We pot electronics and filters for other firms, often in their own plants, and build the machines that our crews install and run there. Much of this work is still weighed, stirred and poured by hand, with trapped air, wrong ratios and waste. We need a two-component resin metering, mixing and potting machine. One operator sets a part down, starts the shot with both hands free, and gets a filled housing or a closed ring of resin.

The liquids are unfilled epoxies and polyurethanes, no thicker than 1 Pa·s when warm. Some hardeners attack copper alloys. Once mixed they set within minutes, so a pause must not leave cured resin inside, and nothing may drip after a shot. Jobs change several times a day and are set up without tools. The machine works indoors at 10 to 35 °C, is rolled into place, and stands on uneven floors. Solvent is used beside it. Our own technicians repair it from stock parts.

It is a middle-priced machine. We have a general machine, sheet-metal and welding shop, and regular suppliers for castings, mouldings, printed parts, extrusions, gears, heat treatment, grinding, coating and circuit boards.

| Need | Target or limit |
|---|---|
| Machines a year | 60 |
| Floor space with levers and moving work, supply lines apart | 1250 × 950 mm |
| Height with hoses | 2000 mm |
| Mass, empty | 220 kg |
| Supply | 220 V single phase, 2.8 kW at most; air at 5 to 7 bar |
| Liquid held | 8 litres of each, degassed, at 60 °C within an hour |
| Height to which tins are lifted | 1100 mm at most |
| Delivery | 8 cm³/s of each, at up to 25 bar |
| Ratio by volume | 1:1 to 10:1, within 2% |
| Foot of the work | 140 × 240 mm, 10 kg |
| Rings | radius 0 to 100 mm, closed within 3 s |
| Nozzle above the work's support | 70 to 230 mm |

---

## Thick liquid, long hoses, heavy work

At 1:1, 16 cm³/s leaves the nozzle. A hose from the pumps up and over to the head is about 3.5 m long. With a 6 mm bore and 1 Pa·s it takes 128 × 1 × 3.5 × 8·10⁻⁶ / (π × 0.006⁴) = 8.8 bar. That leaves 16 of the 25 bar for valves, mixer and nozzle.

Ten kilograms at the fixture's corner, 182 mm from the turning axis, tilt it with 18 N m. I also allow for a 100 N shove by hand on the head.

## Any ratio from the panel

Two servo-driven pistons could set any ratio, but at 8 cm³/s a 50 cm³ cylinder is empty in 6 s, and a large housing would wait for the refill. Gear pumps run on without a break, so each liquid gets one, with its own servo.

Module 1.5, 18 teeth and a 12 mm face give 2π × 1.5² × 18 × 12 = 3050 mm³ a turn, or 10 cm³/s at 200 rpm. A pressure of 25 bar needs 2.5 MPa × 3.05 cm³ / 2π = 1.2 N m. The 400 W servo and 10:1 reducer give 12 N m; the rest is reserve for cold resin, which drags in side gaps of 0.01 mm.

Those gaps decide the construction. The gears run in a dowelled stack of 420 stainless plates, hardened and ground, and the gear plate, 0.02 mm thicker than the gears, sets their end float. One bore in the bracket centres both pump and reducer. No copper alloy is wetted in the pump, and as common bleed valves and gauge cocks are brass, the bought fittings from tank to mixer are ordered in stainless steel. The order for the tank gauges, which vapour reaches, must rule out copper alloys too.

## Tanks that a tin can reach

On the 726 mm tabletop, the funnels' rims would stand at 1249 mm. I put the tanks on a step at 456 mm, which brings the rims to 979 mm and still leaves room for the pumps below, where liquid runs to them.

Each tank is 304 stainless, 244 mm across with a 3 mm wall, and holds 9.4 litres up to the upper gauge port. At the relief valve's 1 bar the lid lifts with 0.1 × π/4 × 249² = 4.9 kN, or 1.2 kN on each of four M6 swing bolts. The 12.7 mm lid has room for blind threads under the stirrer, which cannot leak.

A 500 W mat warms 8 litres (9.6 kg at about 1.7 kJ/kg K) from 10 to 60 °C in 27 minutes, before the steel and the losses. Foam and a sheet jacket cover it. An anchor paddle stirs, and a vacuum pump draws off the air.

## Mixing without curing solid

A static mixer needs no motor, but it relies on the flow, and at 10:1 the hardener is a thin thread. I use a throw-away rotor at 3000 rpm. The chamber holds roughly 8 cm³, so at 16 cm³/s the liquid stays half a second and sees 25 turns.

The hardener and the flush enter through check valves whose noses fill their ports, so hardly any mix can stand there. The resin's nose is open, so that its valve can draw the thread back from the nozzle.

Each needle shuts upward. Its 5 mm stem withdraws 3 mm and takes back 58 mm³, which on the resin's side is at most 8 mm of the nozzle's bore. The spring, pressed from 88 to 59 mm, holds with about 150 N against the 53 N with which 25 bar pushes the needle open. Air at 5 bar on the 25 mm piston gives 245 N, against 167 N of spring when open and up to 49 N of liquid pressure on the stem.

## Turning the work under a still nozzle

A gantry could draw any path, but it needs two driven axes that drag the hoses. The brief asks for rings. I turn the work with one motor and set the radius by hand: the head slides 110 mm along a slotted bar, from the table's axis outward.

The table runs at 25 rpm on two 6002 bearings with centres 48.8 mm apart. The 18 N m tilt loads each with about 370 N, far below its static rating of some 2.8 kN. Starting a centred 10 kg part in 0.2 s takes about 0.09 kg m² × 2.6 rad/s / 0.2 s = 1.2 N m of the 5 N m available.

The head's height is set on a 40 mm aluminium column. The 100 N shove, at most 0.66 m above the tabletop, pulls its M8 screw with 66 N m / 20 mm = 3.3 kN; a sunk one of class 8.8 breaks at some 23 kN. A 55 N gas spring carries nearly all the weight, about 6 kg, and friction holds the rest, so the head stays up when the clamp is freed. The carriage is 180 mm long: with friction of 0.2 on its acetal liners it jams once the sideways and forward distances from the column to the push add up to more than 180 / (2 × 0.2) = 450 mm. Over the table's axis the mixer stands at 258 + 164 = 422 mm, but the left valve at 422 + 81 = 503 mm, where a push jams the head. It must be moved with a hand near the column, and the carriage needs a handle there, which isn't in the model yet.

## Frame, mains and solvent

A welded frame is cheaper in material, but it needs a large fixture and machined pads. Slotted 40 mm profile is sawn and tapped, and takes panels and catches anywhere. Four castors of 70 kg carry the machine when the levelling feet are screwed up; in use they hang 3 mm clear. On an uneven floor two at opposite corners may carry nearly all of it, with filled tanks (190 + 19) / 2 = 105 kg each, so stronger castors must be chosen.

The electrical plate has a wing that parts it from the pumps. The solvent pot and its valve stand outside the console, so no solvent joint lies among the electrics.

## Making sixty a year

Sixty sets pay for no moulds or dies. Panels and console are laser-cut and folded; the panels' flanges stop short of the corners, so that these need no welding. Most brackets and plates are laser-cut or milled aluminium; shafts and bearing housings are turned. Only tank bottoms and funnels are spun, over simple mandrels. Both stirrers and the table share one bearing housing, spindle and set of posts, which makes 180 sets a year.

Motors, reducers, bearings, seals, hand valves, fittings and all controls but a small valve board are bought.

## Hoses, assembly and service

Hoses leave the console's right slot, climb behind the column, loop over its top and come down with slack for the head's travel. The mixer's motor cable goes straight across.

The base frame comes first, then floor, pump units and electrical plate, the upper frame, tanks and lids, tabletop with its drive, console, column and head, and last the front and rear panels. A union frees each pump from its suction hose. The rotor unscrews by hand while a pin holds its spindle. The rear panel, which covers the mains, needs a tool.

## Check against the brief

The model that follows still lacks the handle and the stronger castors called for above, and the heating up to the mixer, the guard and the extraction called for below. It cannot be released without them.

- **Floor space:** met, about 1100 × 860 mm with a side valve open and the fixture turning. Both reach beyond the 1000 × 800 frame.
- **Height:** met, about 1790 mm at the hose loop.
- **Mass:** estimated at 190 kg; to be weighed.
- **Supply:** met for power, not shown for air. The rated outputs of motors and heaters add up to about 2.6 kW, and the pumps use only a small part of their 800 W. At 5 bar the valves have at least 29 N to spare, which a loss of 29 N / 491 mm² = 0.6 bar on the way uses up. A softer spring has to be worked out; whether the force left beats their seals' friction is to be tested.
- **Liquid held:** 9.4 litres, met. Degassing and warm-up are to be tested.
- **Tin height:** 979 mm, met.
- **Delivery:** not met once a thick resin has cooled in its hose. The pumps displace 10 cm³/s, but the hoses are heated only as far as the console, and the resin may cool and thicken beyond it. An epoxy of 1 Pa·s at 60 °C is over ten times as thick at 20 °C, where each metre of hose takes 10 × 8.8 / 3.5 = 25 bar, all that there is. The heating must therefore run on to the mixer, within the 0.2 kW that the supply has left, and the hose rings on the column must be widened for its sleeves. How thick these are, how they pass the gas spring and how they hang with the head's travel has to be worked out. The pressure left at the nozzle with 1 Pa·s is then to be tested.
- **Ratio:** the range is met: at 10:1 the slow pump gives 0.8 cm³/s at 16 rpm, its servo turning at 160. The 2% is to be tested: slip follows pressure, not speed, so it weighs most on the slow pump at 10:1, and weighed shots at set-up correct that pump's speed.
- **Work:** met. The fixture offers 156 × 265 mm in front of its posts and carries 10 kg.
- **Rings:** met, 0 to 110 mm, closed in about 2.6 s with both ramps. Beyond a radius of 78 mm the work overhangs the fixture's sides.
- **Nozzle height:** met, 55 to 255 mm.
- **Dripping and curing:** to be tested. The open resin nose leaves a risk: mix can be drawn back into it, so the controller's program, still to be written, must clear it with a short shot of resin alone before each flush.
- **Use and set-up:** a foot switch starts the shot. Ratio, height and radius are set without tools, and the fixture plate is changed without them too. Screws through it would take a hex key and lie under the work, so two pins place it, and the two stop posts, behind the work's foot, screw down on it by hand.
- **Volume and price:** sixty a year suits these processes; the price is not costed.
- **Surroundings:** on uneven floors each foot reaches 6 mm further down. The heat in cabinet and console at 35 °C has to be worked out.
- **Repair:** drives, bearings and seals are bought, but pump gears, plates and needles are made to drawing, so spares must be agreed with the buyer.

The table is not safe without a guard. Its driver's 6 N m limit means 33 N at the fixture's corner, but more nearer the axis. A clear guard round table and nozzle must stop table, mixer and pumps and shut the valves when it opens, and fit the 90 mm of depth still free. How it lets the head in at every height and reach, and opens for the work, has to be worked out. None of the electrics is rated for explosive vapour, so a flammable solvent is not safe here without extraction at the machine. A flow switch in its duct must cut the machine's supply when the draught fails, and as that stops the flush too, cup and rotor must then come off before the mix sets; how far the vapour spreads has to be worked out, so that nothing within its reach can spark.

design.py (build123d, millimetres) builds the pieces and their assembly, and ends with product, the parts list, where each made piece names the folder of its shop programs. Part 1 of 5:

FILE: design.py
"""Two-component resin metering, mixing and potting machine with two servo-driven gear pumps."""

from collections import defaultdict
from math import acos, cos, degrees, hypot, pi, radians, sin, tan, atan2

from build123d import *


# ---------------------------------------------------------------- sizes

# Threads: major diameter, pitch, tap drill. G threads are ISO 228 pipe threads, made up with sealant.
M3, M4, M5, M6, M8, M12 = (3, 0.5, 2.5), (4, 0.7, 3.3), (5, 0.8, 4.2), (6, 1, 5), (8, 1.25, 6.8), (12, 1.75, 10.2)
M8_FINE, M12_FINE, M16_FINE, M22_FINE, M24_FINE, M38_FINE = (8, 1, 7), (12, 1, 11), (16, 1.5, 14.5), (22, 1.5, 20.5), (24, 1.5, 22.5), (38, 1.5, 36.5)
G18, G14, G12, G34 = (9.728, 0.907, 8.8), (13.157, 1.337, 11.8), (20.955, 1.814, 19), (26.441, 1.814, 24.606)
CLEAR = {3: 3.4, 4: 4.5, 5: 5.5, 6: 6.6, 8: 9}
CLINCH = {3: (4.2, 6.3, 1.5), 4: (5.4, 7.9, 2), 5: (6.4, 8.7, 2)}  # hole, body, height
SUNK_HEAD = {5: 11.2, 8: 17.9}
LEAD_IN, RUN_OUT = 0.5, (1.5, 0.2)
LIP_GRIP, SEAL_PRESS = 0.06, 0.15  # the share of a seal's section by which the shaft bends its lip; its oversize in the seat

# Stock thicknesses
JACKET_T, FASCIA_T, PANEL_T, CONSOLE_T, FLOOR_T, TANK_T, WASH_T = 0.91, 1, 1.21, 1.52, 1.9, 3.04, 3.42
THIN_PLATE, TOP_T, PLATE_T, THICK_PLATE, ARM_T, LID_T = 4.76, 6.35, 7.94, 9.53, 12.7, 12.7

# Frame of 40 series profile, slot 8
WIDTH, DEPTH = 1000, 800
BAR, SLOT, LIP, SLOT_DEPTH, CORE, KEY_HOLE = 40, 8.2, 4.3, 12.3, 6.8, 7
FRAME_Z, STEP_Z, TOP_Z = 90, 450, 720
STEP_WIDTH = 360
SIDE_X, SIDE_Y = (WIDTH - BAR) / 2, (DEPTH - BAR) / 2
STEP_X = STEP_WIDTH - WIDTH / 2
MIDDLE_X = STEP_X + BAR / 2
CABINET_WIDTH = WIDTH - STEP_WIDTH
CABINET_X = STEP_X + CABINET_WIDTH / 2
BASE_TOP = FRAME_Z + 2 * BAR
BASE_RAIL, SIDE_RAIL, TOP_RAIL, STEP_RAIL = WIDTH - 2 * BAR, DEPTH - 2 * BAR, CABINET_WIDTH - 2 * BAR, STEP_WIDTH - BAR
STEP_POST, MIDDLE_POST, CORNER_POST = STEP_Z - FRAME_Z, TOP_Z - BASE_TOP, TOP_Z - FRAME_Z
BASE_SLOTS, TOP_SLOTS, STEP_SLOT = (FRAME_Z + BAR / 2, BASE_TOP - BAR / 2), (TOP_Z - 1.5 * BAR, TOP_Z - BAR / 2), STEP_Z - BAR / 2
CORE_THREAD = 19
DECK_Z, TABLETOP_Z = STEP_Z + TOP_T, TOP_Z + TOP_T
FLOOR_Z, FLOOR_RIM = FRAME_Z + BAR + FLOOR_T, 30
CORNER_PLATE, CORNER_CUT, CORNER_SCREWS, FOOT_AT, CASTOR_AT = 130, 90, [(110, 20), (20, 110)], (52, 20), (95, 88)
FOOT_TRAVEL, STEM_HOLE = 6, (13, 6)  # each way: the stem rises into the rail's slot, and the castors take over
PANEL_GAP, PANEL_RIM, SIDE_SCREW_IN = 2, 12, 50
MAIN_PANEL = (TOP_RAIL - 2 * PANEL_GAP, TOP_Z - 2 * BAR - BASE_TOP - PANEL_GAP)
STEP_PANEL = (STEP_RAIL - 2 * PANEL_GAP, STEP_Z - BAR - BASE_TOP - PANEL_GAP)
SIDE_PANELS = {"Right panel": (BASE_TOP, TOP_Z - 2 * BAR), "Step side panel": (BASE_TOP, STEP_Z - BAR), "Upper side panel": (DECK_Z, TOP_Z - 2 * BAR)}
PULL, PULL_HOLE, PULL_DOWN, PULL_X = (97, 55), (88, 46), 50, 173
CATCH_HEIGHTS, BLOCK_SCREW_IN = (0.15, 0.8), 12  # shares of a panel's height
CABINET_FAN, CABINET_FAN_Y, CABINET_FAN_SCREWS, VENT_SLOT, VENT_PITCH = (120, 25), 140, 105, (92, 7), 13
FRAME_EARTH = (SIDE_X - BAR / 2, 250, TOP_SLOTS[0])

# Tanks; heights from the deck
TANK_X, TANK_Y = -328, 195
SHELL_D, RIM_D, JACKET_D = 244, 280, 310
LEG_H, LEG_D, LEG_CIRCLE, DISH_TOP, KNUCKLE = 14, 20, 170, 40, 16
SHELL_TOP, JACKET_H, SEAM_AZ = 250, 180, 90
LID_Z = SHELL_TOP + PLATE_T + LID_T
SOCKET_D, SOCKET_L, SOCKET_R = 20, 16, 136
LEVEL_AZ, LEVEL_Z, LEVEL_R, SIDE_VALVE_AZ, PROBE_AZ = -88, (56, 230), 166, 203, -58
SOCKETS = [(LEVEL_AZ, LEVEL_Z[0]), (LEVEL_AZ, LEVEL_Z[1]), (SIDE_VALVE_AZ, LEVEL_Z[1]), (PROBE_AZ, 200)]
NOTCH = (32, 72)
BOSS_D, BOSS_L, OUTLET_D, TANK_EARTH_R, PROBE_R, PROBE_DROP = 36, 24, 24, 92, 115, 140
CLAMP_AZ, CLAMP_R, CLAMP_PIN, CLAMP_PIN_DOWN, LUG_GAP = (-42, 48, 138, 228), 133, (6, 18), 10, 8
LID_GROOVE, LID_CORD = (249, 4.763, 2.7), 3.5  # mean diameter, width, depth
VACUUM_AT, AIR_AT, GAUGE_AT, RELIEF_AT, FLOAT_AT, FUNNEL_AT = (10, -72), (56, -50), (68, 68), (92, 8), (0, 66), (-66, 74)
SIGHT_AT, SIGHT_LEAN, NECK_D, NECK_WALL, NECK_L = (-76, -20), 15, 38.1, 3, 70
HANDLE_Y, HANDLE_W, HANDLE_H, HANDLE_D, HANDLE_R = 108, 90, 32, 7.938, 12  # one on each side of the stirrer
FUNNEL_D, FUNNEL_H, FUNNEL_BAND, FUNNEL_TIP, FUNNEL_VALVE_L, SPIGOT_THREAD = 130, 128, 28, 34, 116, (-4, -13)
DECK_WAYS, HEATER_WAY_R, WAY_D = [(-185, 0), (-260, 0)], 136, 44

# Drive stand, shared by both stirrers and the table; heights from its mounting face
STAND_FLANGE, STAND_BODY, STAND_PILOT, STAND_H, STAND_CIRCLE, CAP_CIRCLE = (80, 8), 50, (36, 6), 78, 66, 41
STAND_BEARING, BEARING_Z, STAND_SEAL, SPACER = (15, 32, 9), (20, 68.8), (15, 26, 7), (31.75, 1.65)
SEAL_WASHER = (22, 31.9, 2)  # DIN 988; it keeps the seal in against the tank's pressure
SEAL_Z = BEARING_Z[0] - SEAL_WASHER[2] - STAND_SEAL[2]
SPINDLE_END, SPINDLE_NOSE, SPINDLE_SHOULDER, SPINDLE_PIN, SPINDLE_TOP, SPINDLE_STUB, SPINDLE_COLLAR = -31, 14, -8.5, -26, 104, 12, 19.05
GEARHEAD, GEARHEAD_H, GEARHEAD_OFFSET, GEARHEAD_CIRCLE, GEARHEAD_BOSS, MOTOR_L = 80, 50, 15, 94, 34, 126
POST_D, POST_L, POST_SPIGOT, CROSS_PIN = 12, 44, (8, 4), 4
POST_Z = STAND_H + PLATE_T
STAND_PLATE_Z = POST_Z - THICK_PLATE
MOTOR_Z = POST_Z + POST_L + PLATE_T
STAND_COUPLING = (30, POST_Z + 4, POST_Z + 40)
PADDLE_R, PADDLE_TOP, PADDLE_BOTTOM = 108, -46, -243

# Gear pumps, 3 cc a turn; z runs along the shaft from the middle of the gears
PUMP_Z, MODULE, TEETH, GEAR_W, BACKLASH, END_FLOAT = 205, 1.5, 18, 12, 0.1, 0.02
CENTRES, GEAR_BORE, JOURNAL = MODULE * TEETH, MODULE * (TEETH + 2), 12
GEAR_TIP, JOURNAL_D, ROOT_R = GEAR_BORE - 0.05, JOURNAL - 0.02, 0.5  # the tips clear the bore when pressure has taken up the journals' play
GROOVE_W, RELIEF_LAND, RELIEF_DEPTH, DRAIN_DEPTH = 3.175, 4.2, 1.2, 0.8
PUMP_BODY, WAIST_HOLE, COVER_T = (84, 70, 40), (8, 10), 30
TIE_SCREWS = [(CENTRES / 2 + sx * 33.5, sy * 26) for sx in (-1, 1) for sy in (-1, 1)]
DOWEL, PUMP_DOWELS = (5, 50), [(CENTRES / 2, -27), (CENTRES / 2, 27)]
PUMP_GROOVE = (37.4, 2.381, 1.35)
PUMP_FACE, BRACKET_Z, PUMP_PILOT, PUMP_SEAL = PUMP_BODY[2] / 2, (36, 100), 40, (12, 22, 7)
HOUSING_FACE, PORT_Z = (GEAR_W + END_FLOAT) / 2, -PUMP_FACE - COVER_T / 2
BLOCK_L = PUMP_FACE - HOUSING_FACE
UNION_L, SUCTION_HOSE = 21, (24.6, 33, 66)
MOUNT_SCREWS = [(sx * 24, sy * 41) for sx in (-1, 1) for sy in (-1, 1)]
BRACKET_W, BRACKET_TOP, BRACKET_FOOT, FOOT_SCREW_X, WINDOW = 70, 48, (132, 12), 54, (38, 14)
PUMP_SHAFT_END, PUMP_COUPLING, REDUCER_L, REDUCER_CIRCLE, SERVO_CIRCLE, SERVO_L = 58, (32, 42, 82), 76, 52, 70, 124
CROSS_RAILS_X = (TANK_X - PORT_Z + sum(BRACKET_Z) / 2, 300)
FLOOR_SCREWS = [(CROSS_RAILS_X[1], -300), (CROSS_RAILS_X[1], 60)]
VACUUM_PUMP_AT, VACUUM_FEET, MOUNT_H, GLAND_AT = (CROSS_RAILS_X[1], -120), (150, 180), 15, (420, 240)
PEDAL_WAY, AIR_WAY, EXHAUST_WAY = (240, -310), (0, 310), (200, 50)

# Round table and fixture
TABLE_AT, TABLE_D = (194, -274), 255
DISC_Z = TOP_Z - SPINDLE_SHOULDER
HUB_D, HUB_FLANGE, HUB_CIRCLE = 24, (60, 4), 44
FIXTURE_W, FIXTURE_Y, FIXTURE_BAR = 156, (-124, 164), (25.4, 15.875)
SIDE_BAR_X, SIDE_BAR_Y, FRONT_BAR_L, FRONT_BAR_Y = 63, (-86, 162), 104, -104
SIDE_BAR_SCREWS, FRONT_BAR_SCREWS = (-60, 60), (-30, 30)
FIXTURE_PIN, FIXTURE_PINS_X, BAR_SEAT = (5, 20), (-44, 44), 8.5  # the seat of the bars' screws, above the disc
FIXTURE_SCREWS = [(x, y) for x in (-SIDE_BAR_X, SIDE_BAR_X) for y in SIDE_BAR_SCREWS] + [(x, FRONT_BAR_Y) for x in FRONT_BAR_SCREWS]
STOP_POSTS, STOP_POST, WORK_HOLE = [(-SIDE_BAR_X, 152), (SIDE_BAR_X, 152)], (21, 15, 38), (-60, 0)
HOME_AT = (0, 75)  # clear of the circles on which the fixture's screws pass

# Console; x from its middle, heights from the tabletop
CONSOLE_D, CONSOLE_SEAM, CONSOLE_H, CONSOLE_REAR_H, COVER_TOP = 400, 180, 388, 422, 400
ROOF_SLOPE = degrees(atan2(CONSOLE_REAR_H - CONSOLE_H, CONSOLE_D))
CONSOLE_SCREWS_Y, COVER_SCREWS = (40, SIDE_Y), [(sx * 308, z) for sx in (-1, 1) for z in (50, 350)]
FASCIA, FASCIA_Z = (618, 166), 294
CONTROLLERS = [(-272 + 58 * i, z) for z in (340, 285) for i in range(3)]
DISPLAYS = [(-95, 340), (-95, 285)]
METER_HOLE, SCREEN_AT, SCREEN, SCREEN_HOLE = 45, (47, 292), (204, 138), (192, 128)  # 1/16 DIN cut-outs
STOP_AT, BUTTONS_AT, STOP_HOLE, BUTTON_HOLE = (-272, 237), [(-184, 237), (-123, 237)], 22.4, 16.4
HOSE_PANEL, HOSE_PANEL_Z, HOSE_SLOT, HOSE_SLOTS = (614, 152), 88, (88, 32), [(-213, 45), (213, 45)]
HOSE_PANEL_SCREWS = [(sx * 297, HOSE_PANEL_Z + sz * 64) for sx in (-1, 1) for sz in (-1, 1)]
TOWER_AT, TOWER_D, TOWER_H = (-287, 40), 40, 228
FAN_AT, FAN_HOLE, SWITCH_AT = (100, 302), 92, (300, 302)
WASH_AT, WASH_Z = (-58, 42), 42  # the rear tank's lid lifts past the pot
WASH_SCREWS = [(y, WASH_Z + 30) for y in (WASH_AT[1] - 20, WASH_AT[1] + 20)]
WASH_PORTS, WASH_FILLER = [(8, -28), (8, 28)], (-24, 0)  # air in and solvent out; the filler stands clear of the fan
SOLVENT_VALVE_AT, SOLVENT_WAY = (130, 135), (215, 100)  # outside the left wall, so that no solvent joint lies among the electrics
SHELF_WAY, HOSE_WAY, CABLE_WAY, SHELF_EARTH = (60, 320), (60, 64), (240, 320), (170, 330)

# Electrical plate; x and y in the plate, z out of it toward the rear
PLATE_AT, PLATE_W, PLATE_WING, PLATE_RIM, PLATE_SCREWS_X = (240, 140), 400, 190, 34, (-150, 150)
DIN_ROWS, DIN_L, DIN_SCREW_IN = (510, 370, 250), 370, 15
SIGNAL_RAIL_AT, SIGNAL_RAIL_L = (-98, 172), 130  # the sensors' terminals stand apart from the mains
DRIVES_X, DRIVE_Y, DRIVE = (150, 85, 20), 100, (50, 160, 135)
BOARD_AT, BOARD, BOARD_SCREWS, STANDOFF_H = (-110, 100), (80, 60, 1.6), [(sx * 35, sy * 25) for sx in (-1, 1) for sy in (-1, 1)], 10
DRIVE_PLUGS = {"supply": (44, 30), "control": (6, 26), "encoder": (-26, 18), "motor": (-52, 16)}  # height and size
BOARD_COLUMNS, BOARD_PLUG_Y, BOARD_INLET, BOARD_INPUTS = (-10, 1, 12, 23), 22.5, (-25, 22.5), (4.2, -24)
REGULATORS_AT, MANIFOLD_X, FLUSH_AIR_AT, EARTH_AT = [(100, 440), (117, 195)], (52, 70, 88), (-30, 310), (-165, 135)
PLATE_WAY, WING_WAY = (-110, 440), (195, 140)

# Column and head
COLUMN_AT, COLUMN_L, COLUMN_FOOT, COLUMN_SOCKET = (452, -110), 950, (72, 25), 10
FOOT_SPAN = 2 * (SIDE_X - COLUMN_AT[0])
COLUMN_Z = TABLETOP_Z + COLUMN_FOOT[1] - COLUMN_SOCKET
CARRIAGE_Z, CARRIAGE_H, GUIDE, GUIDE_PLAY, LIFT = 1030, 180, (42, 12), 0.15, 100
LINER_T, TONGUE, LINER_SCREWS = 4, (SLOT - 0.4, 4), (-40, 40)
GUIDE_Y = BAR / 2 + GUIDE_PLAY + LINER_T + GUIDE[1] / 2
GUIDE_BOLTS = (-75, 0, 75)
GUIDE_SCREWS = [(y, z) for y in (-GUIDE_Y, GUIDE_Y) for z in GUIDE_BOLTS]
GAS_SPRING, GAS_ROD, GAS_STUD, GAS_SPRING_Y = (15, 270), (6, 240), 6, 50  # behind the column, it carries the head's weight
GAS_SPRING_AT = (COLUMN_AT[0] + GUIDE[0] / 2 + THICK_PLATE / 2, COLUMN_AT[1] + GAS_SPRING_Y)
EAR_Z = TABLETOP_Z + LIFT + 10 + GAS_SPRING[1]
REACH = 110  # the head slides from the disc's rim to the table's axis
HEAD_AT, VALVE_PITCH, BODY, BODY_SCREWS = (TABLE_AT[0] + REACH, TABLE_AT[1]), 81, 34, 27
VALVE_Z, MIXER_Z = (1005, 989), 990
HEAD_PLATE_Z, CROSS_BAR_Z, CROSS_BAR_H = (1007, 1077), 1052, 50
ARM_SCREWS_Z = (CROSS_BAR_Z - 16, CROSS_BAR_Z + 16)
REACH_PIN, REACH_PINS_X, REACH_KNOB_X, REACH_PLAY = (10, 20), (24, 104), 44, 0.06  # x from the mixer
ARM_X = COLUMN_AT[0] - GUIDE[0] / 2 - ARM_T / 2
SOLENOID_PLATE, SOLENOIDS_AT, SOLENOID_PLATE_SCREWS, MANIFOLD_T = (100, 115), [(-60, 95), (-33, 95)], (20, 95), 14
STOP_BLOCK, GUIDE_RING_Y, GUIDE_RING_D, HOSE_CLIPS_Z = (30, 25.4, 15.875), 56, 50, (1400, 1250)

# Valves; heights from the joint of cylinder and body
CYLINDER_H, CYLINDER_BORE, SPRING_BORE, SPRING_FLOOR, STROKE, PISTON_Z, PISTON_H = 80, 25, 20, 7, 3, 66, 12
CYLINDER_SCREWS_Z, VALVE_BODY_H, SEAT_Z, INLET_Z, OUTLET_Z, STEM, VALVE_PILOT = (28, 55), 36, -15, -9, -22, 5, (14, 3)
VENT_D, VENT_Z = 3.2, SPRING_FLOOR + 4
VALVE_SPRING = {"wire": 2.5, "outer": 18.5, "active_coils": 16, "free_length": 88, "fitted_length": PISTON_Z - SPRING_FLOOR}  # 150 N shut; 25 bar lifts with 53 N
SEAT_D, SEAT_LAND, STEM_SEAL, PISTON_SLOT = 7, 0.2, (10, 4), (14, 1.587, 2)
NEEDLE_STEM, NEEDLE_SHOULDER, NEEDLE_TOP, NEEDLE_SLOT = STEM - 0.04, 14, 22, (1.191, 1.2)
PLUG_THREAD, PLUG_FLATS = (2, 6.5), 16

# Mixer; heights from the underside of its block
BLOCK_H, HOUSING_TOP, MOUNT_TOP, MIXER_PORT_Z, MIXER_SCREWS_Z = 40, 143, 197, 21, (50, 75)
MIXER_BEARING, MIXER_BEARING_Z, MIXER_SEAL, MIXER_SEAL_Z, CHAMBER = (8, 22, 7), (37, 140), (8, 14, 4), 27, 14
WEEP_Z, LOCK_HOLE, LOCK_Z, NOSE_L = 35, 4, 120, 10.5
CUP_D, CUP_L, NOZZLE_L, MIXER_COUPLING, SMALL_SERVO, SMALL_SERVO_CIRCLE = 30, 54, 22, (25, 156, 186), (40, 96), 46
MIXER_SPINDLE, SPINDLE_BAR = (10, 24, 169), 11.112  # tip, end of the thread, top
MIXER_ROTOR_L = 68
CUP_THREAD, CUP_TOP, CUP_GROOVE, CUP_FLATS = (2, 10), 14.5, (18.2, 2, 1.05), (27, -34)
CUP_TAPPED = CUP_THREAD[1] + 1.5 * M24_FINE[1]
SMALL_SERVO_PILOT, SMALL_WINDOW = 30, (30, 12)

# ---------------------------------------------------------------- features

ADD, CUT = Mode.ADD, Mode.SUBTRACT
X, Y, Z = Vector(1, 0, 0), Vector(0, 1, 0), Vector(0, 0, 1)


def on(point, out=Z, along=None):
    """A place at a point, with its z axis out of the face and its x axis along it."""
    out = Vector(out)
    return Location(Plane(Vector(*point), along or (Y if abs(out.X) > 0.9 else (X - out * out.X).normalized()), out))


def polar(r, angle, z=0):
    return Vector(r * cos(radians(angle)), r * sin(radians(angle)), z)


def circle_of(count, d, z=0, start=45, centre=(0, 0)):
    return [polar(d / 2, start + 360 * i / count, z) + Vector(*centre) for i in range(count)]


def corners(w, h, z=0, centre=(0, 0)):
    return [Vector(centre[0] + sx * w / 2, centre[1] + sy * h / 2, z) for sx, sy in ((1, 1), (-1, 1), (-1, -1), (1, -1))]


def level(points, z):
    return [Vector(x, y, z) for x, y in points]


def about(size, centre=0):
    return centre - size / 2, centre + size / 2


def block(x, y, z, mode=ADD, r=0, at=Plane.XY):
    """Extrudes a rectangle; x, y and z are (from, to) in the plane."""
    with BuildSketch(at.offset(z[0])) as s:
        with Locations((sum(x) / 2, sum(y) / 2)):
            RectangleRounded(x[1] - x[0], y[1] - y[0], r) if r else Rectangle(x[1] - x[0], y[1] - y[0])
    extrude(s.sketch, z[1] - z[0], dir=at.z_dir, mode=mode)


def prism(outline, z, mode=ADD, r=0, at=Plane.XY):
    """Extrudes a polygon, with its corners rounded to r."""
    with BuildSketch(at.offset(z[0])) as s:
        Polygon(*outline, align=None)
        if r:
            fillet(s.vertices(), r)
    extrude(s.sketch, z[1] - z[0], dir=at.z_dir, mode=mode)


def slot(size, centre, z, mode=CUT, angle=0, at=Plane.XY):
    with BuildSketch(at.offset(z[0])) as s:
        with Locations(centre):
            SlotOverall(*size, rotation=angle)
    extrude(s.sketch, z[1] - z[0], dir=at.z_dir, mode=mode)


def hexagon(flats, z, at=Plane.XY):
    prism([tuple(polar(flats / 3 ** 0.5, 60 * i))[:2] for i in range(6)], z, at=at)


def turn(profile, *points, out=Z, mode=ADD):
    """Revolves a profile of (diameter, height) at each point."""
    with BuildPart() as one:
        with BuildSketch(Plane.XZ):
            Polygon(*[(d / 2, z) for d, z in profile], align=None)
        revolve(axis=Axis.Z)
    with Locations(*[on(p, out) for p in points or [(0, 0, 0)]]):
        add(one.part, mode=mode)


def rod(d, z, *points, out=Z, mode=ADD, edge=0, bore=0):
    ends = [(d - 2 * edge, z[0]), (d, z[0] + edge), (d, z[1] - edge), (d - 2 * edge, z[1])] if edge else [(d, z[0]), (d, z[1])]
    turn([(bore, z[0]), *ends, (bore, z[1])], *points, out=out, mode=mode)


def point_of(d):
    """The height of a 118 degree drill's point."""
    return d / 2 / tan(radians(59))


def drill(d, depth, *points, out=Z, tip=False, lead=0):
    mouth = [(d + 2 * lead, 0), (d, -lead)] if lead else [(d, 0)]
    turn([(0, 0), *mouth, (d, -depth), (0, -depth - tip * point_of(d))], *points, out=out, mode=CUT)


def tap(thread, depth, *points, out=Z):
    """A blind thread, drilled two and a half pitches deeper."""
    d, pitch, core = thread
    drill(d, depth, *points, out=out)
    drill(core, depth + 2.5 * pitch, *points, out=out, tip=True)


def countersink(size, depth, *points, out=Z):
    drill(CLEAR[size], depth, *points, out=out, lead=(SUNK_HEAD[size] - CLEAR[size]) / 2)


def folded(line, t, r=None, at=Plane.XY):
    """The section of a bent sheet that lies to the left of the line, with inside radius r."""
    r, line = r or t, [Vector(*p) for p in line]
    ways = [(b - a).normalized() for a, b in zip(line, line[1:])]
    pairs = list(zip([ways[0], *ways], [*ways, ways[-1]]))
    other = [p + Z.cross(a + b) * (t / (1 + a.dot(b))) for p, (a, b) in zip(line, pairs)]
    with BuildSketch(at) as s:
        Polygon(*line, *other[::-1], align=None)
        for p, q, (a, b) in list(zip(line, other, pairs))[1:-1]:
            outer, inner = (p, q) if a.cross(b).Z > 0 else (q, p)
            fillet(s.vertices().sort_by_distance(inner)[0], r)
            fillet(s.vertices().sort_by_distance(outer)[0], r + t)
    return s.sketch


def fold(line, t, span, at):
    """Extrudes a bent section over the span along the plane's normal."""
    extrude(folded(line, t, at=at.offset(span[0])), span[1] - span[0], dir=at.z_dir)


def tray(w, h, t, ends, sides):
    """A sheet on z = 0 with flanges up at its ends in x and at its sides in y, and relieved corners."""
    fold([(-w / 2, ends), (-w / 2, 0), (w / 2, 0), (w / 2, ends)], t, about(h - 6 * t), Plane.XZ)
    fold([(-h / 2, sides), (-h / 2, 0), (h / 2, 0), (h / 2, sides)], t, about(w - 6 * t), Plane.YZ)


FRONT = Plane.XZ  # x across, y up, z toward the viewer
SIDE = Plane.YZ  # x to the rear, y up, z to the right

# ---------------------------------------------------------------- frame and panels


def profile_section(cells):
    """40 series aluminium profile with 8 mm slots, one or two cells high."""
    cores = [(0, BAR * (i - (cells - 1) / 2)) for i in range(cells)]
    floor, lip = BAR / 2 - SLOT_DEPTH, BAR / 2 - LIP
    half = [(BAR / 2 + 1, SLOT / 2), (lip, SLOT / 2), (lip, 11), (12.8, 11), (floor, 5.9)]
    with BuildSketch() as s:
        RectangleRounded(BAR, BAR * cells, 2.5)
        for k, core in enumerate(cores):
            with Locations(core):
                Circle(CORE / 2, mode=CUT)
                with Locations(*[Rot(0, 0, a) for a in (0, 180, *[270] * (k == 0), *[90] * (k == cells - 1))]):
                    Polygon(*half, *[(x, -y) for x, y in half[::-1]], align=None, mode=CUT)
        with GridLocations(BAR - 8.6, BAR * cells - 8.6, 2, 2):
            Circle(2.5, mode=CUT)
        if cells == 2:
            quarter = [(17.5, 6.5), (11.8, 6.5), (6, 12.3)]
            upper = [*quarter, *[(-x, y) for x, y in quarter[::-1]]]
            Polygon(*upper, *[(x, -y) for x, y in upper[::-1]], align=None, mode=CUT)
    return s.sketch


def post_keys(foot, *heights):
    return [((0, 0, z - foot), way) for z in heights for way in (X, Y)]


# Cells, length, and the holes through which a hex key reaches the joint screws
PROFILES = {
    "Step post": (1, STEP_POST, post_keys(FRAME_Z, *BASE_SLOTS, STEP_SLOT)),
    "Middle post": (1, MIDDLE_POST, post_keys(BASE_TOP, STEP_SLOT, *TOP_SLOTS)),
    "Corner post": (1, CORNER_POST, post_keys(FRAME_Z, *BASE_SLOTS, *TOP_SLOTS)),
    "Base rail": (2, BASE_RAIL, [((0, 0, MIDDLE_X + BASE_RAIL / 2), Y), *[((0, -BAR / 2, x + BASE_RAIL / 2), X) for x in CROSS_RAILS_X]]),
    "Side rail": (2, SIDE_RAIL, []),
    "Top rail": (2, TOP_RAIL, []),
    "Step rail": (1, STEP_RAIL, []),
    "Cross rail": (1, SIDE_RAIL, []),
    "Column": (1, COLUMN_L, []),
}


def cores_of(name):
    return [(0, 0)] if PROFILES[name][0] == 1 else [(0, -BAR / 2), (0, BAR / 2)]


STEM_HOLES = [(0, -BAR, z) for z in about(WIDTH - 2 * FOOT_AT[0], BASE_RAIL / 2)]


def profile(name):
    cells, length, keys = PROFILES[name]
    with BuildPart() as p:
        extrude(profile_section(cells), length, dir=Z)
        drill(M8[0], CORE_THREAD, *level(cores_of(name), length))
        drill(M8[0], CORE_THREAD, *level(cores_of(name), 0), out=-Z)
        for point, way in keys:
            rod(KEY_HOLE, about(2 * BAR), point, out=way, mode=CUT)
        if name == "Base rail":
            drill(*STEM_HOLE, *STEM_HOLES, out=-Y)
    return p.part


def make_step_post():
    return profile("Step post")


def make_middle_post():
    return profile("Middle post")


def make_corner_post():
    return profile("Corner post")


def make_base_rail():
    return profile("Base rail")


def make_side_rail():
    return profile("Side rail")


def make_top_rail():
    return profile("Top rail")


def make_step_rail():
    return profile("Step rail")


def make_cross_rail():
    return profile("Cross rail")


def make_column():
    return profile("Column")


def make_corner_plate():
    """Carries a levelling foot and a castor; turned over, it serves the other hand."""
    with BuildPart() as p:
        prism([(6, 6), (CORNER_PLATE, 6), (CORNER_PLATE, CORNER_CUT), (CORNER_CUT, CORNER_PLATE), (6, CORNER_PLATE)], about(THICK_PLATE), r=6)
        drill(CLEAR[8], THICK_PLATE, (BAR / 2, BAR / 2, THICK_PLATE / 2))
        drill(CLEAR[6], THICK_PLATE, *level(CORNER_SCREWS, THICK_PLATE / 2))
        drill(M12[0], THICK_PLATE, *level([FOOT_AT, CASTOR_AT], THICK_PLATE / 2))
    return p.part


PUMP_FEET = [(CROSS_RAILS_X[0], y - CENTRES / 2 + s * FOOT_SCREW_X) for y in (-TANK_Y, TANK_Y) for s in (-1, 1)]
PLATE_FEET = [(PLATE_AT[0] + x, PLATE_AT[1] - BAR / 2) for x in PLATE_SCREWS_X]
VACUUM_MOUNTS = [(p.X, p.Y) for p in corners(*VACUUM_FEET, centre=VACUUM_PUMP_AT)]


def make_floor():
    """A tray on the two lower cross rails"""
    with BuildPart() as p:
        tray(BASE_RAIL - 2 * PANEL_GAP, SIDE_RAIL - 2 * PANEL_GAP, FLOOR_T, FLOOR_RIM, FLOOR_RIM)
        drill(CLEAR[6], FLOOR_T, *level(PUMP_FEET + FLOOR_SCREWS, FLOOR_T))
        drill(CLINCH[5][0], FLOOR_T, *level(PLATE_FEET + VACUUM_MOUNTS, FLOOR_T))
        drill(M16_FINE[0] + 0.4, FLOOR_T, *level((GLAND_AT, PEDAL_WAY), FLOOR_T))
        drill(WAY_D / 2, FLOOR_T, *level((AIR_WAY, EXHAUST_WAY), FLOOR_T))
    return p.part


DECK_SCREWS = [(MIDDLE_X, -250), (MIDDLE_X, 250)]


def make_deck():
    x0, x1, y, notch = -WIDTH / 2, STEP_X + BAR, DEPTH / 2, DEPTH / 2 - BAR - 0.5
    with BuildPart() as p:
        prism([(x0, -y), (STEP_X - 0.5, -y), (STEP_X - 0.5, -notch), (x1, -notch), (x1, notch), (STEP_X - 0.5, notch), (STEP_X - 0.5, y), (x0, y)], (0, TOP_T), r=1)
        drill(CLEAR[8], TOP_T, (-SIDE_X, -SIDE_Y, TOP_T), (-SIDE_X, SIDE_Y, TOP_T))
        drill(CLEAR[6], TOP_T, *level(DECK_SCREWS, TOP_T))
        drill(WAY_D, TOP_T, *level(DECK_WAYS, TOP_T))
        for tank in ((TANK_X, -TANK_Y), (TANK_X, TANK_Y)):
            drill(WAY_D, TOP_T, (*tank, TOP_T))
            drill(WAY_D / 2, TOP_T, (tank[0] + HEATER_WAY_R, tank[1], TOP_T))
            drill(CLEAR[8], TOP_T, *circle_of(4, LEG_CIRCLE, TOP_T, centre=tank))
    return p.part


def make_tabletop():
    with BuildPart() as p:
        block(about(CABINET_WIDTH, CABINET_X), about(DEPTH), (0, TOP_T), r=2.5)
        drill(CLEAR[8], TOP_T, *corners(CABINET_WIDTH - BAR, DEPTH - BAR, TOP_T, (CABINET_X, 0)))
        drill(CLEAR[6], TOP_T, (MIDDLE_X, CONSOLE_SCREWS_Y[0], TOP_T), (SIDE_X, CONSOLE_SCREWS_Y[0], TOP_T), *corners(FOOT_SPAN, FOOT_SPAN, TOP_T, COLUMN_AT))
        drill(CLEAR[5], TOP_T, *level(PLATE_FEET, TOP_T))
        drill(STAND_PILOT[0] + 0.4, TOP_T, (*TABLE_AT, TOP_T))
        drill(M6[0], TOP_T, *circle_of(4, STAND_CIRCLE, TOP_T, 0, TABLE_AT), (*GAS_SPRING_AT, TOP_T))
        drill(M8_FINE[0], TOP_T, Vector(*TABLE_AT, TOP_T) + Vector(*HOME_AT))
        drill(WAY_D * 1.5, TOP_T, (*HOSE_WAY, TOP_T), (*CABLE_WAY, TOP_T))
    return p.part


def panel_with_pulls(size, pulls):
    tray(*size, PANEL_T, PANEL_RIM, PANEL_RIM)
    for x in pulls:
        block(about(PULL_HOLE[0], x), about(PULL_HOLE[1], size[1] / 2 - PULL_DOWN), (0, PANEL_T), CUT, r=2)


def vent(x, y):
    for i in range(-3, 4):
        slot(VENT_SLOT, (x, y + VENT_PITCH * i), (0, PANEL_T))


def make_main_panel():
    with BuildPart() as p:
        panel_with_pulls(MAIN_PANEL, (-PULL_X, PULL_X))
    return p.part


def make_step_panel():
    with BuildPart() as p:
        panel_with_pulls(STEP_PANEL, (0,))
    return p.part


REAR_SCREWS = [(x, (share - 0.5) * MAIN_PANEL[1]) for x in about(TOP_RAIL - 2 * BLOCK_SCREW_IN) for share in CATCH_HEIGHTS]


def make_rear_panel():
    """Screwed on, as it covers the mains; cooling air enters in front of the drives"""
    with BuildPart() as p:
        panel_with_pulls(MAIN_PANEL, (-PULL_X, PULL_X))
        drill(CLEAR[5], PANEL_T, *level(REAR_SCREWS, PANEL_T))
        for x in (-55, 55):
            vent(x, -150)
    return p.part


def side_screws(name, z=0):
    low, high = SIDE_PANELS[name]
    return corners(SIDE_RAIL - 2 * BLOCK_SCREW_IN, high - low - 2 * SIDE_SCREW_IN, z)


def side_panel(name):
    """A tray that is screwed to blocks on two posts"""
    low, high = SIDE_PANELS[name]
    with BuildPart() as p:
        tray(SIDE_RAIL - 2 * PANEL_GAP, high - low - PANEL_GAP, PANEL_T, PANEL_RIM, PANEL_RIM)
        drill(CLEAR[5], PANEL_T, *side_screws(name, PANEL_T))
        if name == "Right panel":
            vent(0, CABINET_FAN_Y)
            drill(CLEAR[4], PANEL_T, *corners(CABINET_FAN_SCREWS, CABINET_FAN_SCREWS, PANEL_T, (0, CABINET_FAN_Y)))
    return p.part


def make_right_panel():
    return side_panel("Right panel")


def make_step_side_panel():
    return side_panel("Step side panel")


def make_upper_side_panel():
    return side_panel("Upper side panel")


# ---------------------------------------------------------------- tanks


def make_tank_shell():
    with BuildPart() as p:
        rod(SHELL_D, (DISH_TOP, SHELL_TOP), bore=SHELL_D - 2 * TANK_T)
        for azimuth, z in SOCKETS:
            drill(SOCKET_D, 20, polar(SOCKET_R - 6, azimuth, z), out=polar(1, azimuth))
    return p.part


def make_tank_dish():
    """The spun bottom"""
    with BuildPart() as p:
        revolve(folded([(OUTLET_D / 2, 0), (SHELL_D / 2, 0), (SHELL_D / 2, DISH_TOP - LEG_H)], TANK_T, KNUCKLE, FRONT), Axis.Z)
    return p.part


def rim_slots(t):
    for azimuth in CLAMP_AZ:
        slot((30, CLEAR[6]), tuple(polar(CLAMP_R + 15 - CLEAR[6] / 2, azimuth))[:2], (0, t), angle=azimuth)


def make_tank_flange():
    with BuildPart() as p:
        rod(RIM_D, (0, PLATE_T), bore=SHELL_D - 2 * TANK_T)
        rim_slots(PLATE_T)
    return p.part


def make_clamp_lug():
    """Two carry a swing bolt; the pin's hole is at the origin."""
    inner, top = SHELL_D / 2 - CLAMP_R, CLAMP_PIN_DOWN
    with BuildPart() as p:
        prism([(inner, -14), (2, -10), (8, -4), (8, top), (inner, top)], about(THIN_PLATE))
        drill(CLAMP_PIN[0], THIN_PLATE, (0, 0, THIN_PLATE / 2))
    return p.part


def make_tank_socket():
    with BuildPart() as p:
        rod(SOCKET_D - 0.1, (-SOCKET_L, 0), edge=LEAD_IN)
        drill(G14[0], SOCKET_L)
    return p.part


def make_tank_leg():
    with BuildPart() as p:
        rod(LEG_D, (0, LEG_H), edge=LEAD_IN)
        drill(M8[0], LEG_H, (0, 0, LEG_H))
    return p.part


def make_outlet_boss():
    with BuildPart() as p:
        rod(BOSS_D, (-BOSS_L, 0), edge=LEAD_IN)
        drill(G34[0], BOSS_L)
    return p.part


def make_jacket_ring():
    with BuildPart() as p:
        rod(JACKET_D, (0, CONSOLE_T), bore=SHELL_D + 0.4)
    return p.part


def make_jacket():
    with BuildPart() as p:
        rod(JACKET_D, (0, JACKET_H - 0.3), bore=JACKET_D - 2 * JACKET_T)
        block(about(NOTCH[0]), (0, NOTCH[1]), (0, JACKET_D), CUT, at=Plane(on((0, 0, 0), polar(1, LEVEL_AZ), polar(1, LEVEL_AZ + 90))))
    return p.part


def make_tank_lid():
    t = LID_T
    with BuildPart() as p:
        rod(RIM_D, (0, t))
        rim_slots(t)
        rod(LID_GROOVE[0] + LID_GROOVE[1], (0, LID_GROOVE[2]), bore=LID_GROOVE[0] - LID_GROOVE[1], mode=CUT)
        drill(STAND_PILOT[0], t, (0, 0, t), lead=LEAD_IN)
        drill(NECK_D - 2 * NECK_WALL - 2, t, (*SIGHT_AT, t))
        tap(M6, 7.5, *circle_of(4, STAND_CIRCLE, t, 0))  # blind, as they lie outside the stand's O-ring
        drill(G14[0], t, *level([VACUUM_AT, AIR_AT, GAUGE_AT, RELIEF_AT, FLOAT_AT], t))
        drill(G12[0], t, (*FUNNEL_AT, t))
    return p.part


def make_sight_neck():
    with BuildPart() as p:
        turn([(NECK_D - 2 * NECK_WALL, -10), (NECK_D, -10), (NECK_D, NECK_L - 16), (35.6, NECK_L - 16), (35.6, NECK_L - 12), (M38_FINE[0], NECK_L - 12), (M38_FINE[0], NECK_L - 1), (36, NECK_L), (NECK_D - 2 * NECK_WALL, NECK_L)])
        split(bisect_by=Plane.XY.rotated((0, SIGHT_LEAN, 0)))
    return p.part


def make_lid_handle():
    x = HANDLE_W / 2
    with BuildPart() as p:
        with BuildLine(FRONT):
            FilletPolyline((-x, 0), (-x, HANDLE_H), (x, HANDLE_H), (x, 0), radius=HANDLE_R)
        with BuildSketch(Plane.XY.shift_origin((-x, 0, 0))):
            Circle(HANDLE_D / 2)
        sweep()
    return p.part


FUNNEL_LINE = [(8, 0), (FUNNEL_TIP / 2, 0), (FUNNEL_D / 2, FUNNEL_H - FUNNEL_BAND), (FUNNEL_D / 2, FUNNEL_H)]


def make_funnel():
    with BuildPart() as p:
        revolve(folded(FUNNEL_LINE, PANEL_T, 4, FRONT), Axis.Z)
    return p.part


def make_funnel_spigot():
    root, tip = SPIGOT_THREAD
    with BuildPart() as p:
        turn([(0, tip), (18.4, tip), (G12[0], tip + 1.3), (G12[0], root), (18.2, root), (18.2, 0), (26, 0), (27, 0.5), (27, 8), (0, 8)])
        drill(14, 8 - tip, (0, 0, 8))
    return p.part


def make_paddle():
    """An anchor that sweeps the wall and the floor"""
    r, low = PADDLE_R, PADDLE_BOTTOM
    half = [(10, PADDLE_TOP), (10, -150), (45, -150), (45, -170), (10, -170), (10, low + 26), (r - 28, low + 26), (r - 20, low + 34), (r - 20, -95), (r, -95), (r, low + 18), (r - 18, low)]
    with BuildPart() as p:
        prism([*half, *[(-x, y) for x, y in half[::-1]]], about(THIN_PLATE), r=2)
    return p.part


def make_paddle_hub():
    with BuildPart() as p:
        rod(HUB_D, (PADDLE_TOP, SPINDLE_SHOULDER), edge=LEAD_IN)
        drill(SPINDLE_NOSE, 26, (0, 0, SPINDLE_SHOULDER), tip=True, lead=LEAD_IN)
        rod(CROSS_PIN, about(HUB_D), (0, 0, SPINDLE_PIN), out=Y, mode=CUT)
    return p.part


# ---------------------------------------------------------------- drive stand

STAND_POSTS = circle_of(4, GEARHEAD_CIRCLE, centre=(GEARHEAD_OFFSET, 0))


def make_bearing_housing():
    (flange, flange_t), (pilot, pilot_l), seat, seal = STAND_FLANGE, STAND_PILOT, STAND_BEARING[1], STAND_SEAL[1]
    pilot, body, shoulder = pilot - 0.06, STAND_BODY - 0.04, SEAL_Z + STAND_SEAL[2]
    with BuildPart() as p:
        turn([(0, -pilot_l), (pilot - 1, -pilot_l), (pilot, 0.5 - pilot_l), (pilot, -4.5), (32.9, -4.5), (32.9, -1.85), (pilot, -1.85), (pilot, 0), (flange - 1, 0), (flange, 0.5),
              (flange, flange_t - 0.5), (flange - 1, flange_t), (body, flange_t), (body, STAND_H - 0.5), (body - 1, STAND_H), (0, STAND_H)])
        drill(seat, STAND_H - shoulder, (0, 0, STAND_H), lead=LEAD_IN)
        drill(seal, STAND_SEAL[2], (0, 0, shoulder), lead=LEAD_IN)
        drill(18, STAND_H + pilot_l, (0, 0, STAND_H))
        drill(CLEAR[6], flange_t, *circle_of(4, STAND_CIRCLE, flange_t, 0))
        tap(M4, 10, *circle_of(4, CAP_CIRCLE, STAND_H))
    return p.part


def collar(seat, d, low, high):
    """The profile between two ground bearing seats, with a run-out for the wheel at each shoulder."""
    wide, root = RUN_OUT[0], seat - 2 * RUN_OUT[1]
    return [(seat, low - wide), (root, low - wide), (root, low), (d, low), (d, high), (root, high), (root, high + wide), (seat, high + wide)]


def make_spindle():
    nose, seat, stub, low, high = SPINDLE_NOSE - 0.04, STAND_BEARING[0], SPINDLE_STUB - 0.02, BEARING_Z[0] + STAND_BEARING[2], BEARING_Z[1]
    with BuildPart() as p:
        turn([(0, SPINDLE_END), (nose - 1, SPINDLE_END), (nose, SPINDLE_END + 0.5), (nose, SPINDLE_SHOULDER), (seat - 0.4, SPINDLE_SHOULDER), (seat, SPINDLE_SHOULDER + 0.6), *collar(seat, SPINDLE_COLLAR, low, high),
              (seat, STAND_H + 0.5), (seat - 1, STAND_H + 1), (stub, STAND_H + 1), (stub, SPINDLE_TOP - 0.5), (stub - 1, SPINDLE_TOP), (0, SPINDLE_TOP)])
        block(about(20), (-10, 1 - SPINDLE_STUB / 2), (SPINDLE_TOP - 14, SPINDLE_TOP), CUT)  # flat for the set screw
        rod(CROSS_PIN, about(20), (0, 0, SPINDLE_PIN), out=Y, mode=CUT)
    return p.part


def make_bearing_spacer():
    with BuildPart() as p:
        rod(SPACER[0], (0, BEARING_Z[1] - BEARING_Z[0] - STAND_BEARING[2]), bore=SPACER[0] - 2 * SPACER[1])
    return p.part


def stand_plate(t):
    block(about(GEARHEAD + 4, GEARHEAD_OFFSET), about(GEARHEAD + 4), (0, t), r=6)
    drill(POST_SPIGOT[0], t, *[p + Z * t for p in STAND_POSTS])


def make_stand_plate():
    """Its recess centres it on the housing; it keeps the upper bearing in and carries the posts."""
    with BuildPart() as p:
        stand_plate(THICK_PLATE)
        drill(26, THICK_PLATE, (0, 0, THICK_PLATE))
        drill(STAND_BODY, STAND_H - STAND_PLATE_Z, (0, 0, 0), out=-Z, lead=0.3)
        drill(CLEAR[4], THICK_PLATE, *circle_of(4, CAP_CIRCLE, THICK_PLATE))
    return p.part


def make_motor_plate():
    """The posts' spigots place it, and its bore centres the gearhead."""
    with BuildPart() as p:
        stand_plate(PLATE_T)
        drill(GEARHEAD_BOSS, PLATE_T, (0, 0, PLATE_T), lead=LEAD_IN)
    return p.part


def make_stand_post():
    spigot, long = POST_SPIGOT
    with BuildPart() as p:
        rod(POST_D, (0, POST_L), edge=LEAD_IN)
        rod(spigot - 0.05, (-long, POST_L + long), edge=LEAD_IN)
        tap(M5, 15, (0, 0, POST_L + long))
        tap(M5, 15, (0, 0, -long), out=-Z)
    return p.part


# ---------------------------------------------------------------- gear pump

PUMP_X = about(PUMP_BODY[0], CENTRES / 2)


def gear_section():
    """Involute teeth at 20 degrees, the first on +x."""
    pitch, angle = CENTRES / 2, radians(20)
    base, root, tip = pitch * cos(angle), pitch - 1.25 * MODULE, GEAR_TIP / 2

    def half_width(r):
        a = acos(min(base / r, 1))
        return degrees((pi * MODULE / 2 - BACKLASH) / CENTRES + tan(angle) - angle - tan(a) + a)

    radii = [base + (tip - base) * i / 4 for i in range(5)]
    flank = [(root, half_width(base) + 1.9), (root + 0.4, half_width(base) + 0.3), *[(r, half_width(r)) for r in radii]]
    with BuildSketch() as s:
        with BuildLine():
            for k in range(TEETH):
                a, step = 360 * k / TEETH, 360 / TEETH
                up, down = [polar(r, a - w) for r, w in flank], [polar(r, a + w) for r, w in flank[::-1]]
                Spline(*up)
                ThreePointArc(up[-1], polar(tip, a), down[0])
                Spline(*down)
                ThreePointArc(down[-1], polar(root, a + step / 2), polar(root, a + step - flank[0][1]))
        make_face()
    return s.sketch


def gear_shaft(end):
    extrude(gear_section(), GEAR_W / 2, dir=Z, both=True)
    rod(JOURNAL_D, (0.5 - PUMP_FACE, end), edge=LEAD_IN)
    fillet([e for e in edges().filter_by(GeomType.CIRCLE) if abs(e.radius - JOURNAL_D / 2) < 0.01 and abs(abs(e.center().Z) - GEAR_W / 2) < 0.01], ROOT_R)


def make_driving_gear():
    with BuildPart() as p:
        gear_shaft(PUMP_SHAFT_END)
        block(about(20), (JOURNAL / 2 - 1, 10), (PUMP_SHAFT_END - 14, PUMP_SHAFT_END), CUT)  # flat for the set screw
    return p.part


def make_driven_gear():
    with BuildPart() as p:
        gear_shaft(PUMP_FACE - 0.5)
    return p.part


WAIST_HOLES = [(CENTRES / 2, s * WAIST_HOLE[1]) for s in (-1, 1)]
RELIEF_GROOVES = [[(CENTRES / 2, s * WAIST_HOLE[1]), (CENTRES / 2, s * (RELIEF_LAND + GROOVE_W) / 2)] for s in (-1, 1)]
DRAIN_GROOVES = [[(CENTRES / 2 + s * CENTRES / 3, WAIST_HOLE[1] / 3), (CENTRES / 2, WAIST_HOLE[1])] for s in (-1, 1)]  # from the shafts' ends to the inlet side


def groove(line, z):
    a, b = (Vector(*point) for point in line)
    slot(((b - a).length + GROOVE_W, GROOVE_W), tuple((a + b) / 2)[:2], z, angle=degrees(atan2(b.Y - a.Y, b.X - a.X)))


def stack_holes(t):
    """For the tie screws, the dowels, the inlet and the outlet, in a plate about z = 0."""
    for d, points in ((CLEAR[6], TIE_SCREWS), (DOWEL[0], PUMP_DOWELS), (WAIST_HOLE[0], WAIST_HOLES)):
        drill(d, t, *level(points, t / 2))


def make_pump_bearing_block():
    """Clamped on each side of the housing, it carries both journals. The short grooves face the gears, and let out what the teeth trap."""
    half, (mean, wide, deep) = BLOCK_L / 2, PUMP_GROOVE
    with BuildPart() as p:
        block(PUMP_X, about(PUMP_BODY[1]), about(BLOCK_L), r=6)
        for z in ((-half, deep - half), (half - deep, half)):
            slot((CENTRES + mean + wide, mean + wide), (CENTRES / 2, 0), z)
            slot((CENTRES + mean - wide, mean - wide), (CENTRES / 2, 0), z, ADD)
        stack_holes(BLOCK_L)
        drill(JOURNAL, BLOCK_L, (0, 0, half), (CENTRES, 0, half), lead=ROOT_R + 0.1)
        for line in RELIEF_GROOVES:
            groove(line, (half - RELIEF_DEPTH, half))
    return p.part


def make_pump_housing():
    """The gear plate: its thickness alone sets the gears' end float."""
    with BuildPart() as p:
        block(PUMP_X, about(PUMP_BODY[1]), about(2 * HOUSING_FACE), r=6)
        stack_holes(2 * HOUSING_FACE)
        drill(GEAR_BORE, 2 * HOUSING_FACE, (0, 0, HOUSING_FACE), (CENTRES, 0, HOUSING_FACE))
    return p.part


def make_pump_rear_cover():
    """It has the ports: the inlet above, the outlet below."""
    half, middle = PUMP_BODY[1] / 2, COVER_T / 2
    with BuildPart() as p:
        block(PUMP_X, about(PUMP_BODY[1]), (0, COVER_T), r=6)
        drill(CLEAR[6], COVER_T, *level(TIE_SCREWS, COVER_T))
        drill(WAIST_HOLE[0], middle + 2, *level(WAIST_HOLES, COVER_T), tip=True)
        for line in DRAIN_GROOVES:
            groove(line, (COVER_T - DRAIN_DEPTH, COVER_T))
        for thread, depth, bore, s in ((G12, 12, 10, 1), (G14, 11, 7, -1)):
            tap(thread, depth, (CENTRES / 2, s * half, middle), out=Y * s)
            drill(bore, half - WAIST_HOLE[1] + 2, (CENTRES / 2, s * half, middle), out=Y * s, tip=True)
    return p.part

def make_pump_front_cover():
    top, pilot = BRACKET_Z[0], PUMP_PILOT - 0.05
    with BuildPart() as p:
        block((-BRACKET_W / 2, PUMP_X[1]), about(2 * BRACKET_TOP), (PUMP_FACE, top), r=6)
        turn([(0, top), (pilot, top), (pilot, top + 2.5), (pilot - 1, top + 3), (0, top + 3)])
        drill(PUMP_SEAL[1], PUMP_SEAL[2] + 1, (0, 0, PUMP_FACE), out=-Z, lead=LEAD_IN)  # pressure holds the seal on its shoulder
        drill(JOURNAL + 1, top + 3 - PUMP_FACE, (0, 0, top + 3))
        for line in DRAIN_GROOVES:
            groove(line, (PUMP_FACE, PUMP_FACE + DRAIN_DEPTH))
        drill(M6[0], top - PUMP_FACE, *level(TIE_SCREWS + MOUNT_SCREWS, top))
        drill(DOWEL[0], top - PUMP_FACE, *level(PUMP_DOWELS, top))
    return p.part


def make_pump_bracket():
    """One bore centres both the pump and the reducer."""
    (z0, z1), low, x, toe = BRACKET_Z, FLOOR_Z - PUMP_Z, BRACKET_W / 2, BRACKET_FOOT[0] / 2
    half = [(x, BRACKET_TOP), (x, low + BRACKET_FOOT[1]), (toe, low + BRACKET_FOOT[1]), (toe, low)]
    with BuildPart() as p:
        with BuildSketch(Plane.XY.offset(z0)) as s:
            Polygon(*half, *[(-a, b) for a, b in half[::-1]], align=None)
            fillet([v for v in s.vertices() if abs(abs(v.X) - x) < 0.1 and v.Y < 0], 11)
            fillet(s.vertices().group_by(Axis.Y)[-1], 6)
        extrude(amount=z1 - z0, dir=Z)
        drill(PUMP_PILOT, z1 - z0, (0, 0, z1), lead=LEAD_IN)
        drill(PUMP_PILOT, 1, (0, 0, z0), out=-Z, lead=LEAD_IN)
        drill(CLEAR[5], z1 - z0, *circle_of(4, REDUCER_CIRCLE, z1))
        drill(9.5, 8, *circle_of(4, REDUCER_CIRCLE, z0), out=-Z)
        drill(CLEAR[6], z1 - z0, *level(MOUNT_SCREWS, z1))  # the pump's screws go in from the reducer's side, clear of its pipes
        slot(WINDOW, (0, sum(PUMP_COUPLING[1:]) / 2), (-BRACKET_TOP, -15), angle=90, at=FRONT)  # window to the set screws
        drill(CLEAR[6], BRACKET_FOOT[1], *[(s * FOOT_SCREW_X, low, (z0 + z1) / 2) for s in (-1, 1)], out=-Y)
    return p.part


# ---------------------------------------------------------------- round table


def make_table_disc():
    with BuildPart() as p:
        rod(TABLE_D, (0, PLATE_T))
        drill(HUB_D, PLATE_T, (0, 0, PLATE_T))
        drill(M5[0], PLATE_T, *circle_of(4, HUB_CIRCLE, PLATE_T), *level(FIXTURE_SCREWS, PLATE_T))
        drill(M6[0], PLATE_T, (*HOME_AT, PLATE_T))
    return p.part


def make_table_hub():
    top, flange = SPINDLE_SHOULDER - SPINDLE_END, PLATE_T + HUB_FLANGE[1]
    with BuildPart() as p:
        rod(HUB_D - 0.06, (0, top), edge=LEAD_IN)
        rod(HUB_FLANGE[0], (PLATE_T, flange), edge=LEAD_IN)
        drill(SPINDLE_NOSE, top, (0, 0, 0), out=-Z, lead=LEAD_IN)
        drill(CLEAR[5], HUB_FLANGE[1], *circle_of(4, HUB_CIRCLE, flange))
        rod(CROSS_PIN, about(HUB_D), (0, 0, SPINDLE_SHOULDER - SPINDLE_PIN), out=Y, mode=CUT)
    return p.part


def fixture_bar(span, screws, d, others):
    """Its own screws are sunk below the fixture plate; the other holes take what places or holds that plate."""
    high = FIXTURE_BAR[1]
    with BuildPart() as p:
        block(span, about(FIXTURE_BAR[0]), (0, high))
        drill(CLEAR[5], high, *[(x, 0, high) for x in screws])
        drill(9.5, high - BAR_SEAT, *[(x, 0, high) for x in screws])
        drill(d, high, *[(x, 0, high) for x in others])
    return p.part


def make_fixture_side_bar():
    return fixture_bar(SIDE_BAR_Y, SIDE_BAR_SCREWS, M6[0], [STOP_POSTS[0][1]])


def make_fixture_front_bar():
    return fixture_bar(about(FRONT_BAR_L), FRONT_BAR_SCREWS, FIXTURE_PIN[0], FIXTURE_PINS_X)


def make_fixture_plate():
    with BuildPart() as p:
        block(about(FIXTURE_W), FIXTURE_Y, (0, TOP_T), r=3)
        drill(CLEAR[8], TOP_T, *level(STOP_POSTS, TOP_T))  # wide, as the pins alone place the plate
        drill(FIXTURE_PIN[0] + 0.1, TOP_T, (FIXTURE_PINS_X[0], FRONT_BAR_Y, TOP_T))
        slot((FIXTURE_PIN[0] + 1, FIXTURE_PIN[0] + 0.1), (FIXTURE_PINS_X[1], FRONT_BAR_Y), (0, TOP_T))
        drill(10, TOP_T, (*WORK_HOLE, TOP_T))
    return p.part


def make_stop_post():
    """Also the hand nut that holds the fixture plate; flutes in its waist give the fingers a hold."""
    head, waist, high = STOP_POST
    with BuildPart() as p:
        turn([(0, 0), (head - 2, 0), (head - 2, 8), (waist, 12), (waist, high - 12), (head, high - 7), (head, high - 1), (head - 2, high), (0, high)])
        tap(M6, 16, (0, 0, 0), out=-Z)
        rod(4, (12, high - 12), *circle_of(6, waist + 2), mode=CUT)
    return p.part


# ---------------------------------------------------------------- console

HALF_CONSOLE = CABINET_WIDTH / 2
TOWER_FOOT = Vector(*TOWER_AT, CONSOLE_H + TOWER_AT[1] * tan(radians(ROOF_SLOPE)))
ROOF_UP = Vector(0, -sin(radians(ROOF_SLOPE)), cos(radians(ROOF_SLOPE)))


def instrument_holes(z):
    for x, y in CONTROLLERS + DISPLAYS:
        block(about(METER_HOLE, x), about(METER_HOLE, y), z, CUT, at=FRONT)
    block(about(SCREEN_HOLE[0], SCREEN_AT[0]), about(SCREEN_HOLE[1], SCREEN_AT[1]), z, CUT, at=FRONT)
    rod(STOP_HOLE, z, (STOP_AT[0], 0, STOP_AT[1]), out=-Y, mode=CUT)
    rod(BUTTON_HOLE, z, *[(x, 0, y) for x, y in BUTTONS_AT], out=-Y, mode=CUT)


def make_console_hood():
    with BuildPart() as p:
        fold([(CONSOLE_D, COVER_TOP + 0.5), (CONSOLE_D, CONSOLE_REAR_H), (0, CONSOLE_H), (0, CONSOLE_SEAM + 1)], CONSOLE_T, about(CABINET_WIDTH), SIDE)
        instrument_holes((-CONSOLE_T, 0))
        drill(STOP_HOLE, CONSOLE_T + 1, TOWER_FOOT + ROOF_UP * 0.5, out=ROOF_UP)
    return p.part


def make_fascia():
    with BuildPart() as p:
        block(about(FASCIA[0]), about(FASCIA[1], FASCIA_Z), (0, FASCIA_T), r=2, at=FRONT)
        instrument_holes((0, FASCIA_T))
    return p.part


def make_console_front():
    with BuildPart() as p:
        block(about(CABINET_WIDTH), (0, CONSOLE_SEAM - 1), (-CONSOLE_T, 0), at=FRONT)
        block(about(HOSE_PANEL[0] - 44), about(HOSE_PANEL[1] - 16, HOSE_PANEL_Z), (-CONSOLE_T, 0), CUT, r=6, at=FRONT)
        drill(CLINCH[3][0], CONSOLE_T, *[(x, 0, z) for x, z in HOSE_PANEL_SCREWS], out=-Y)
    return p.part
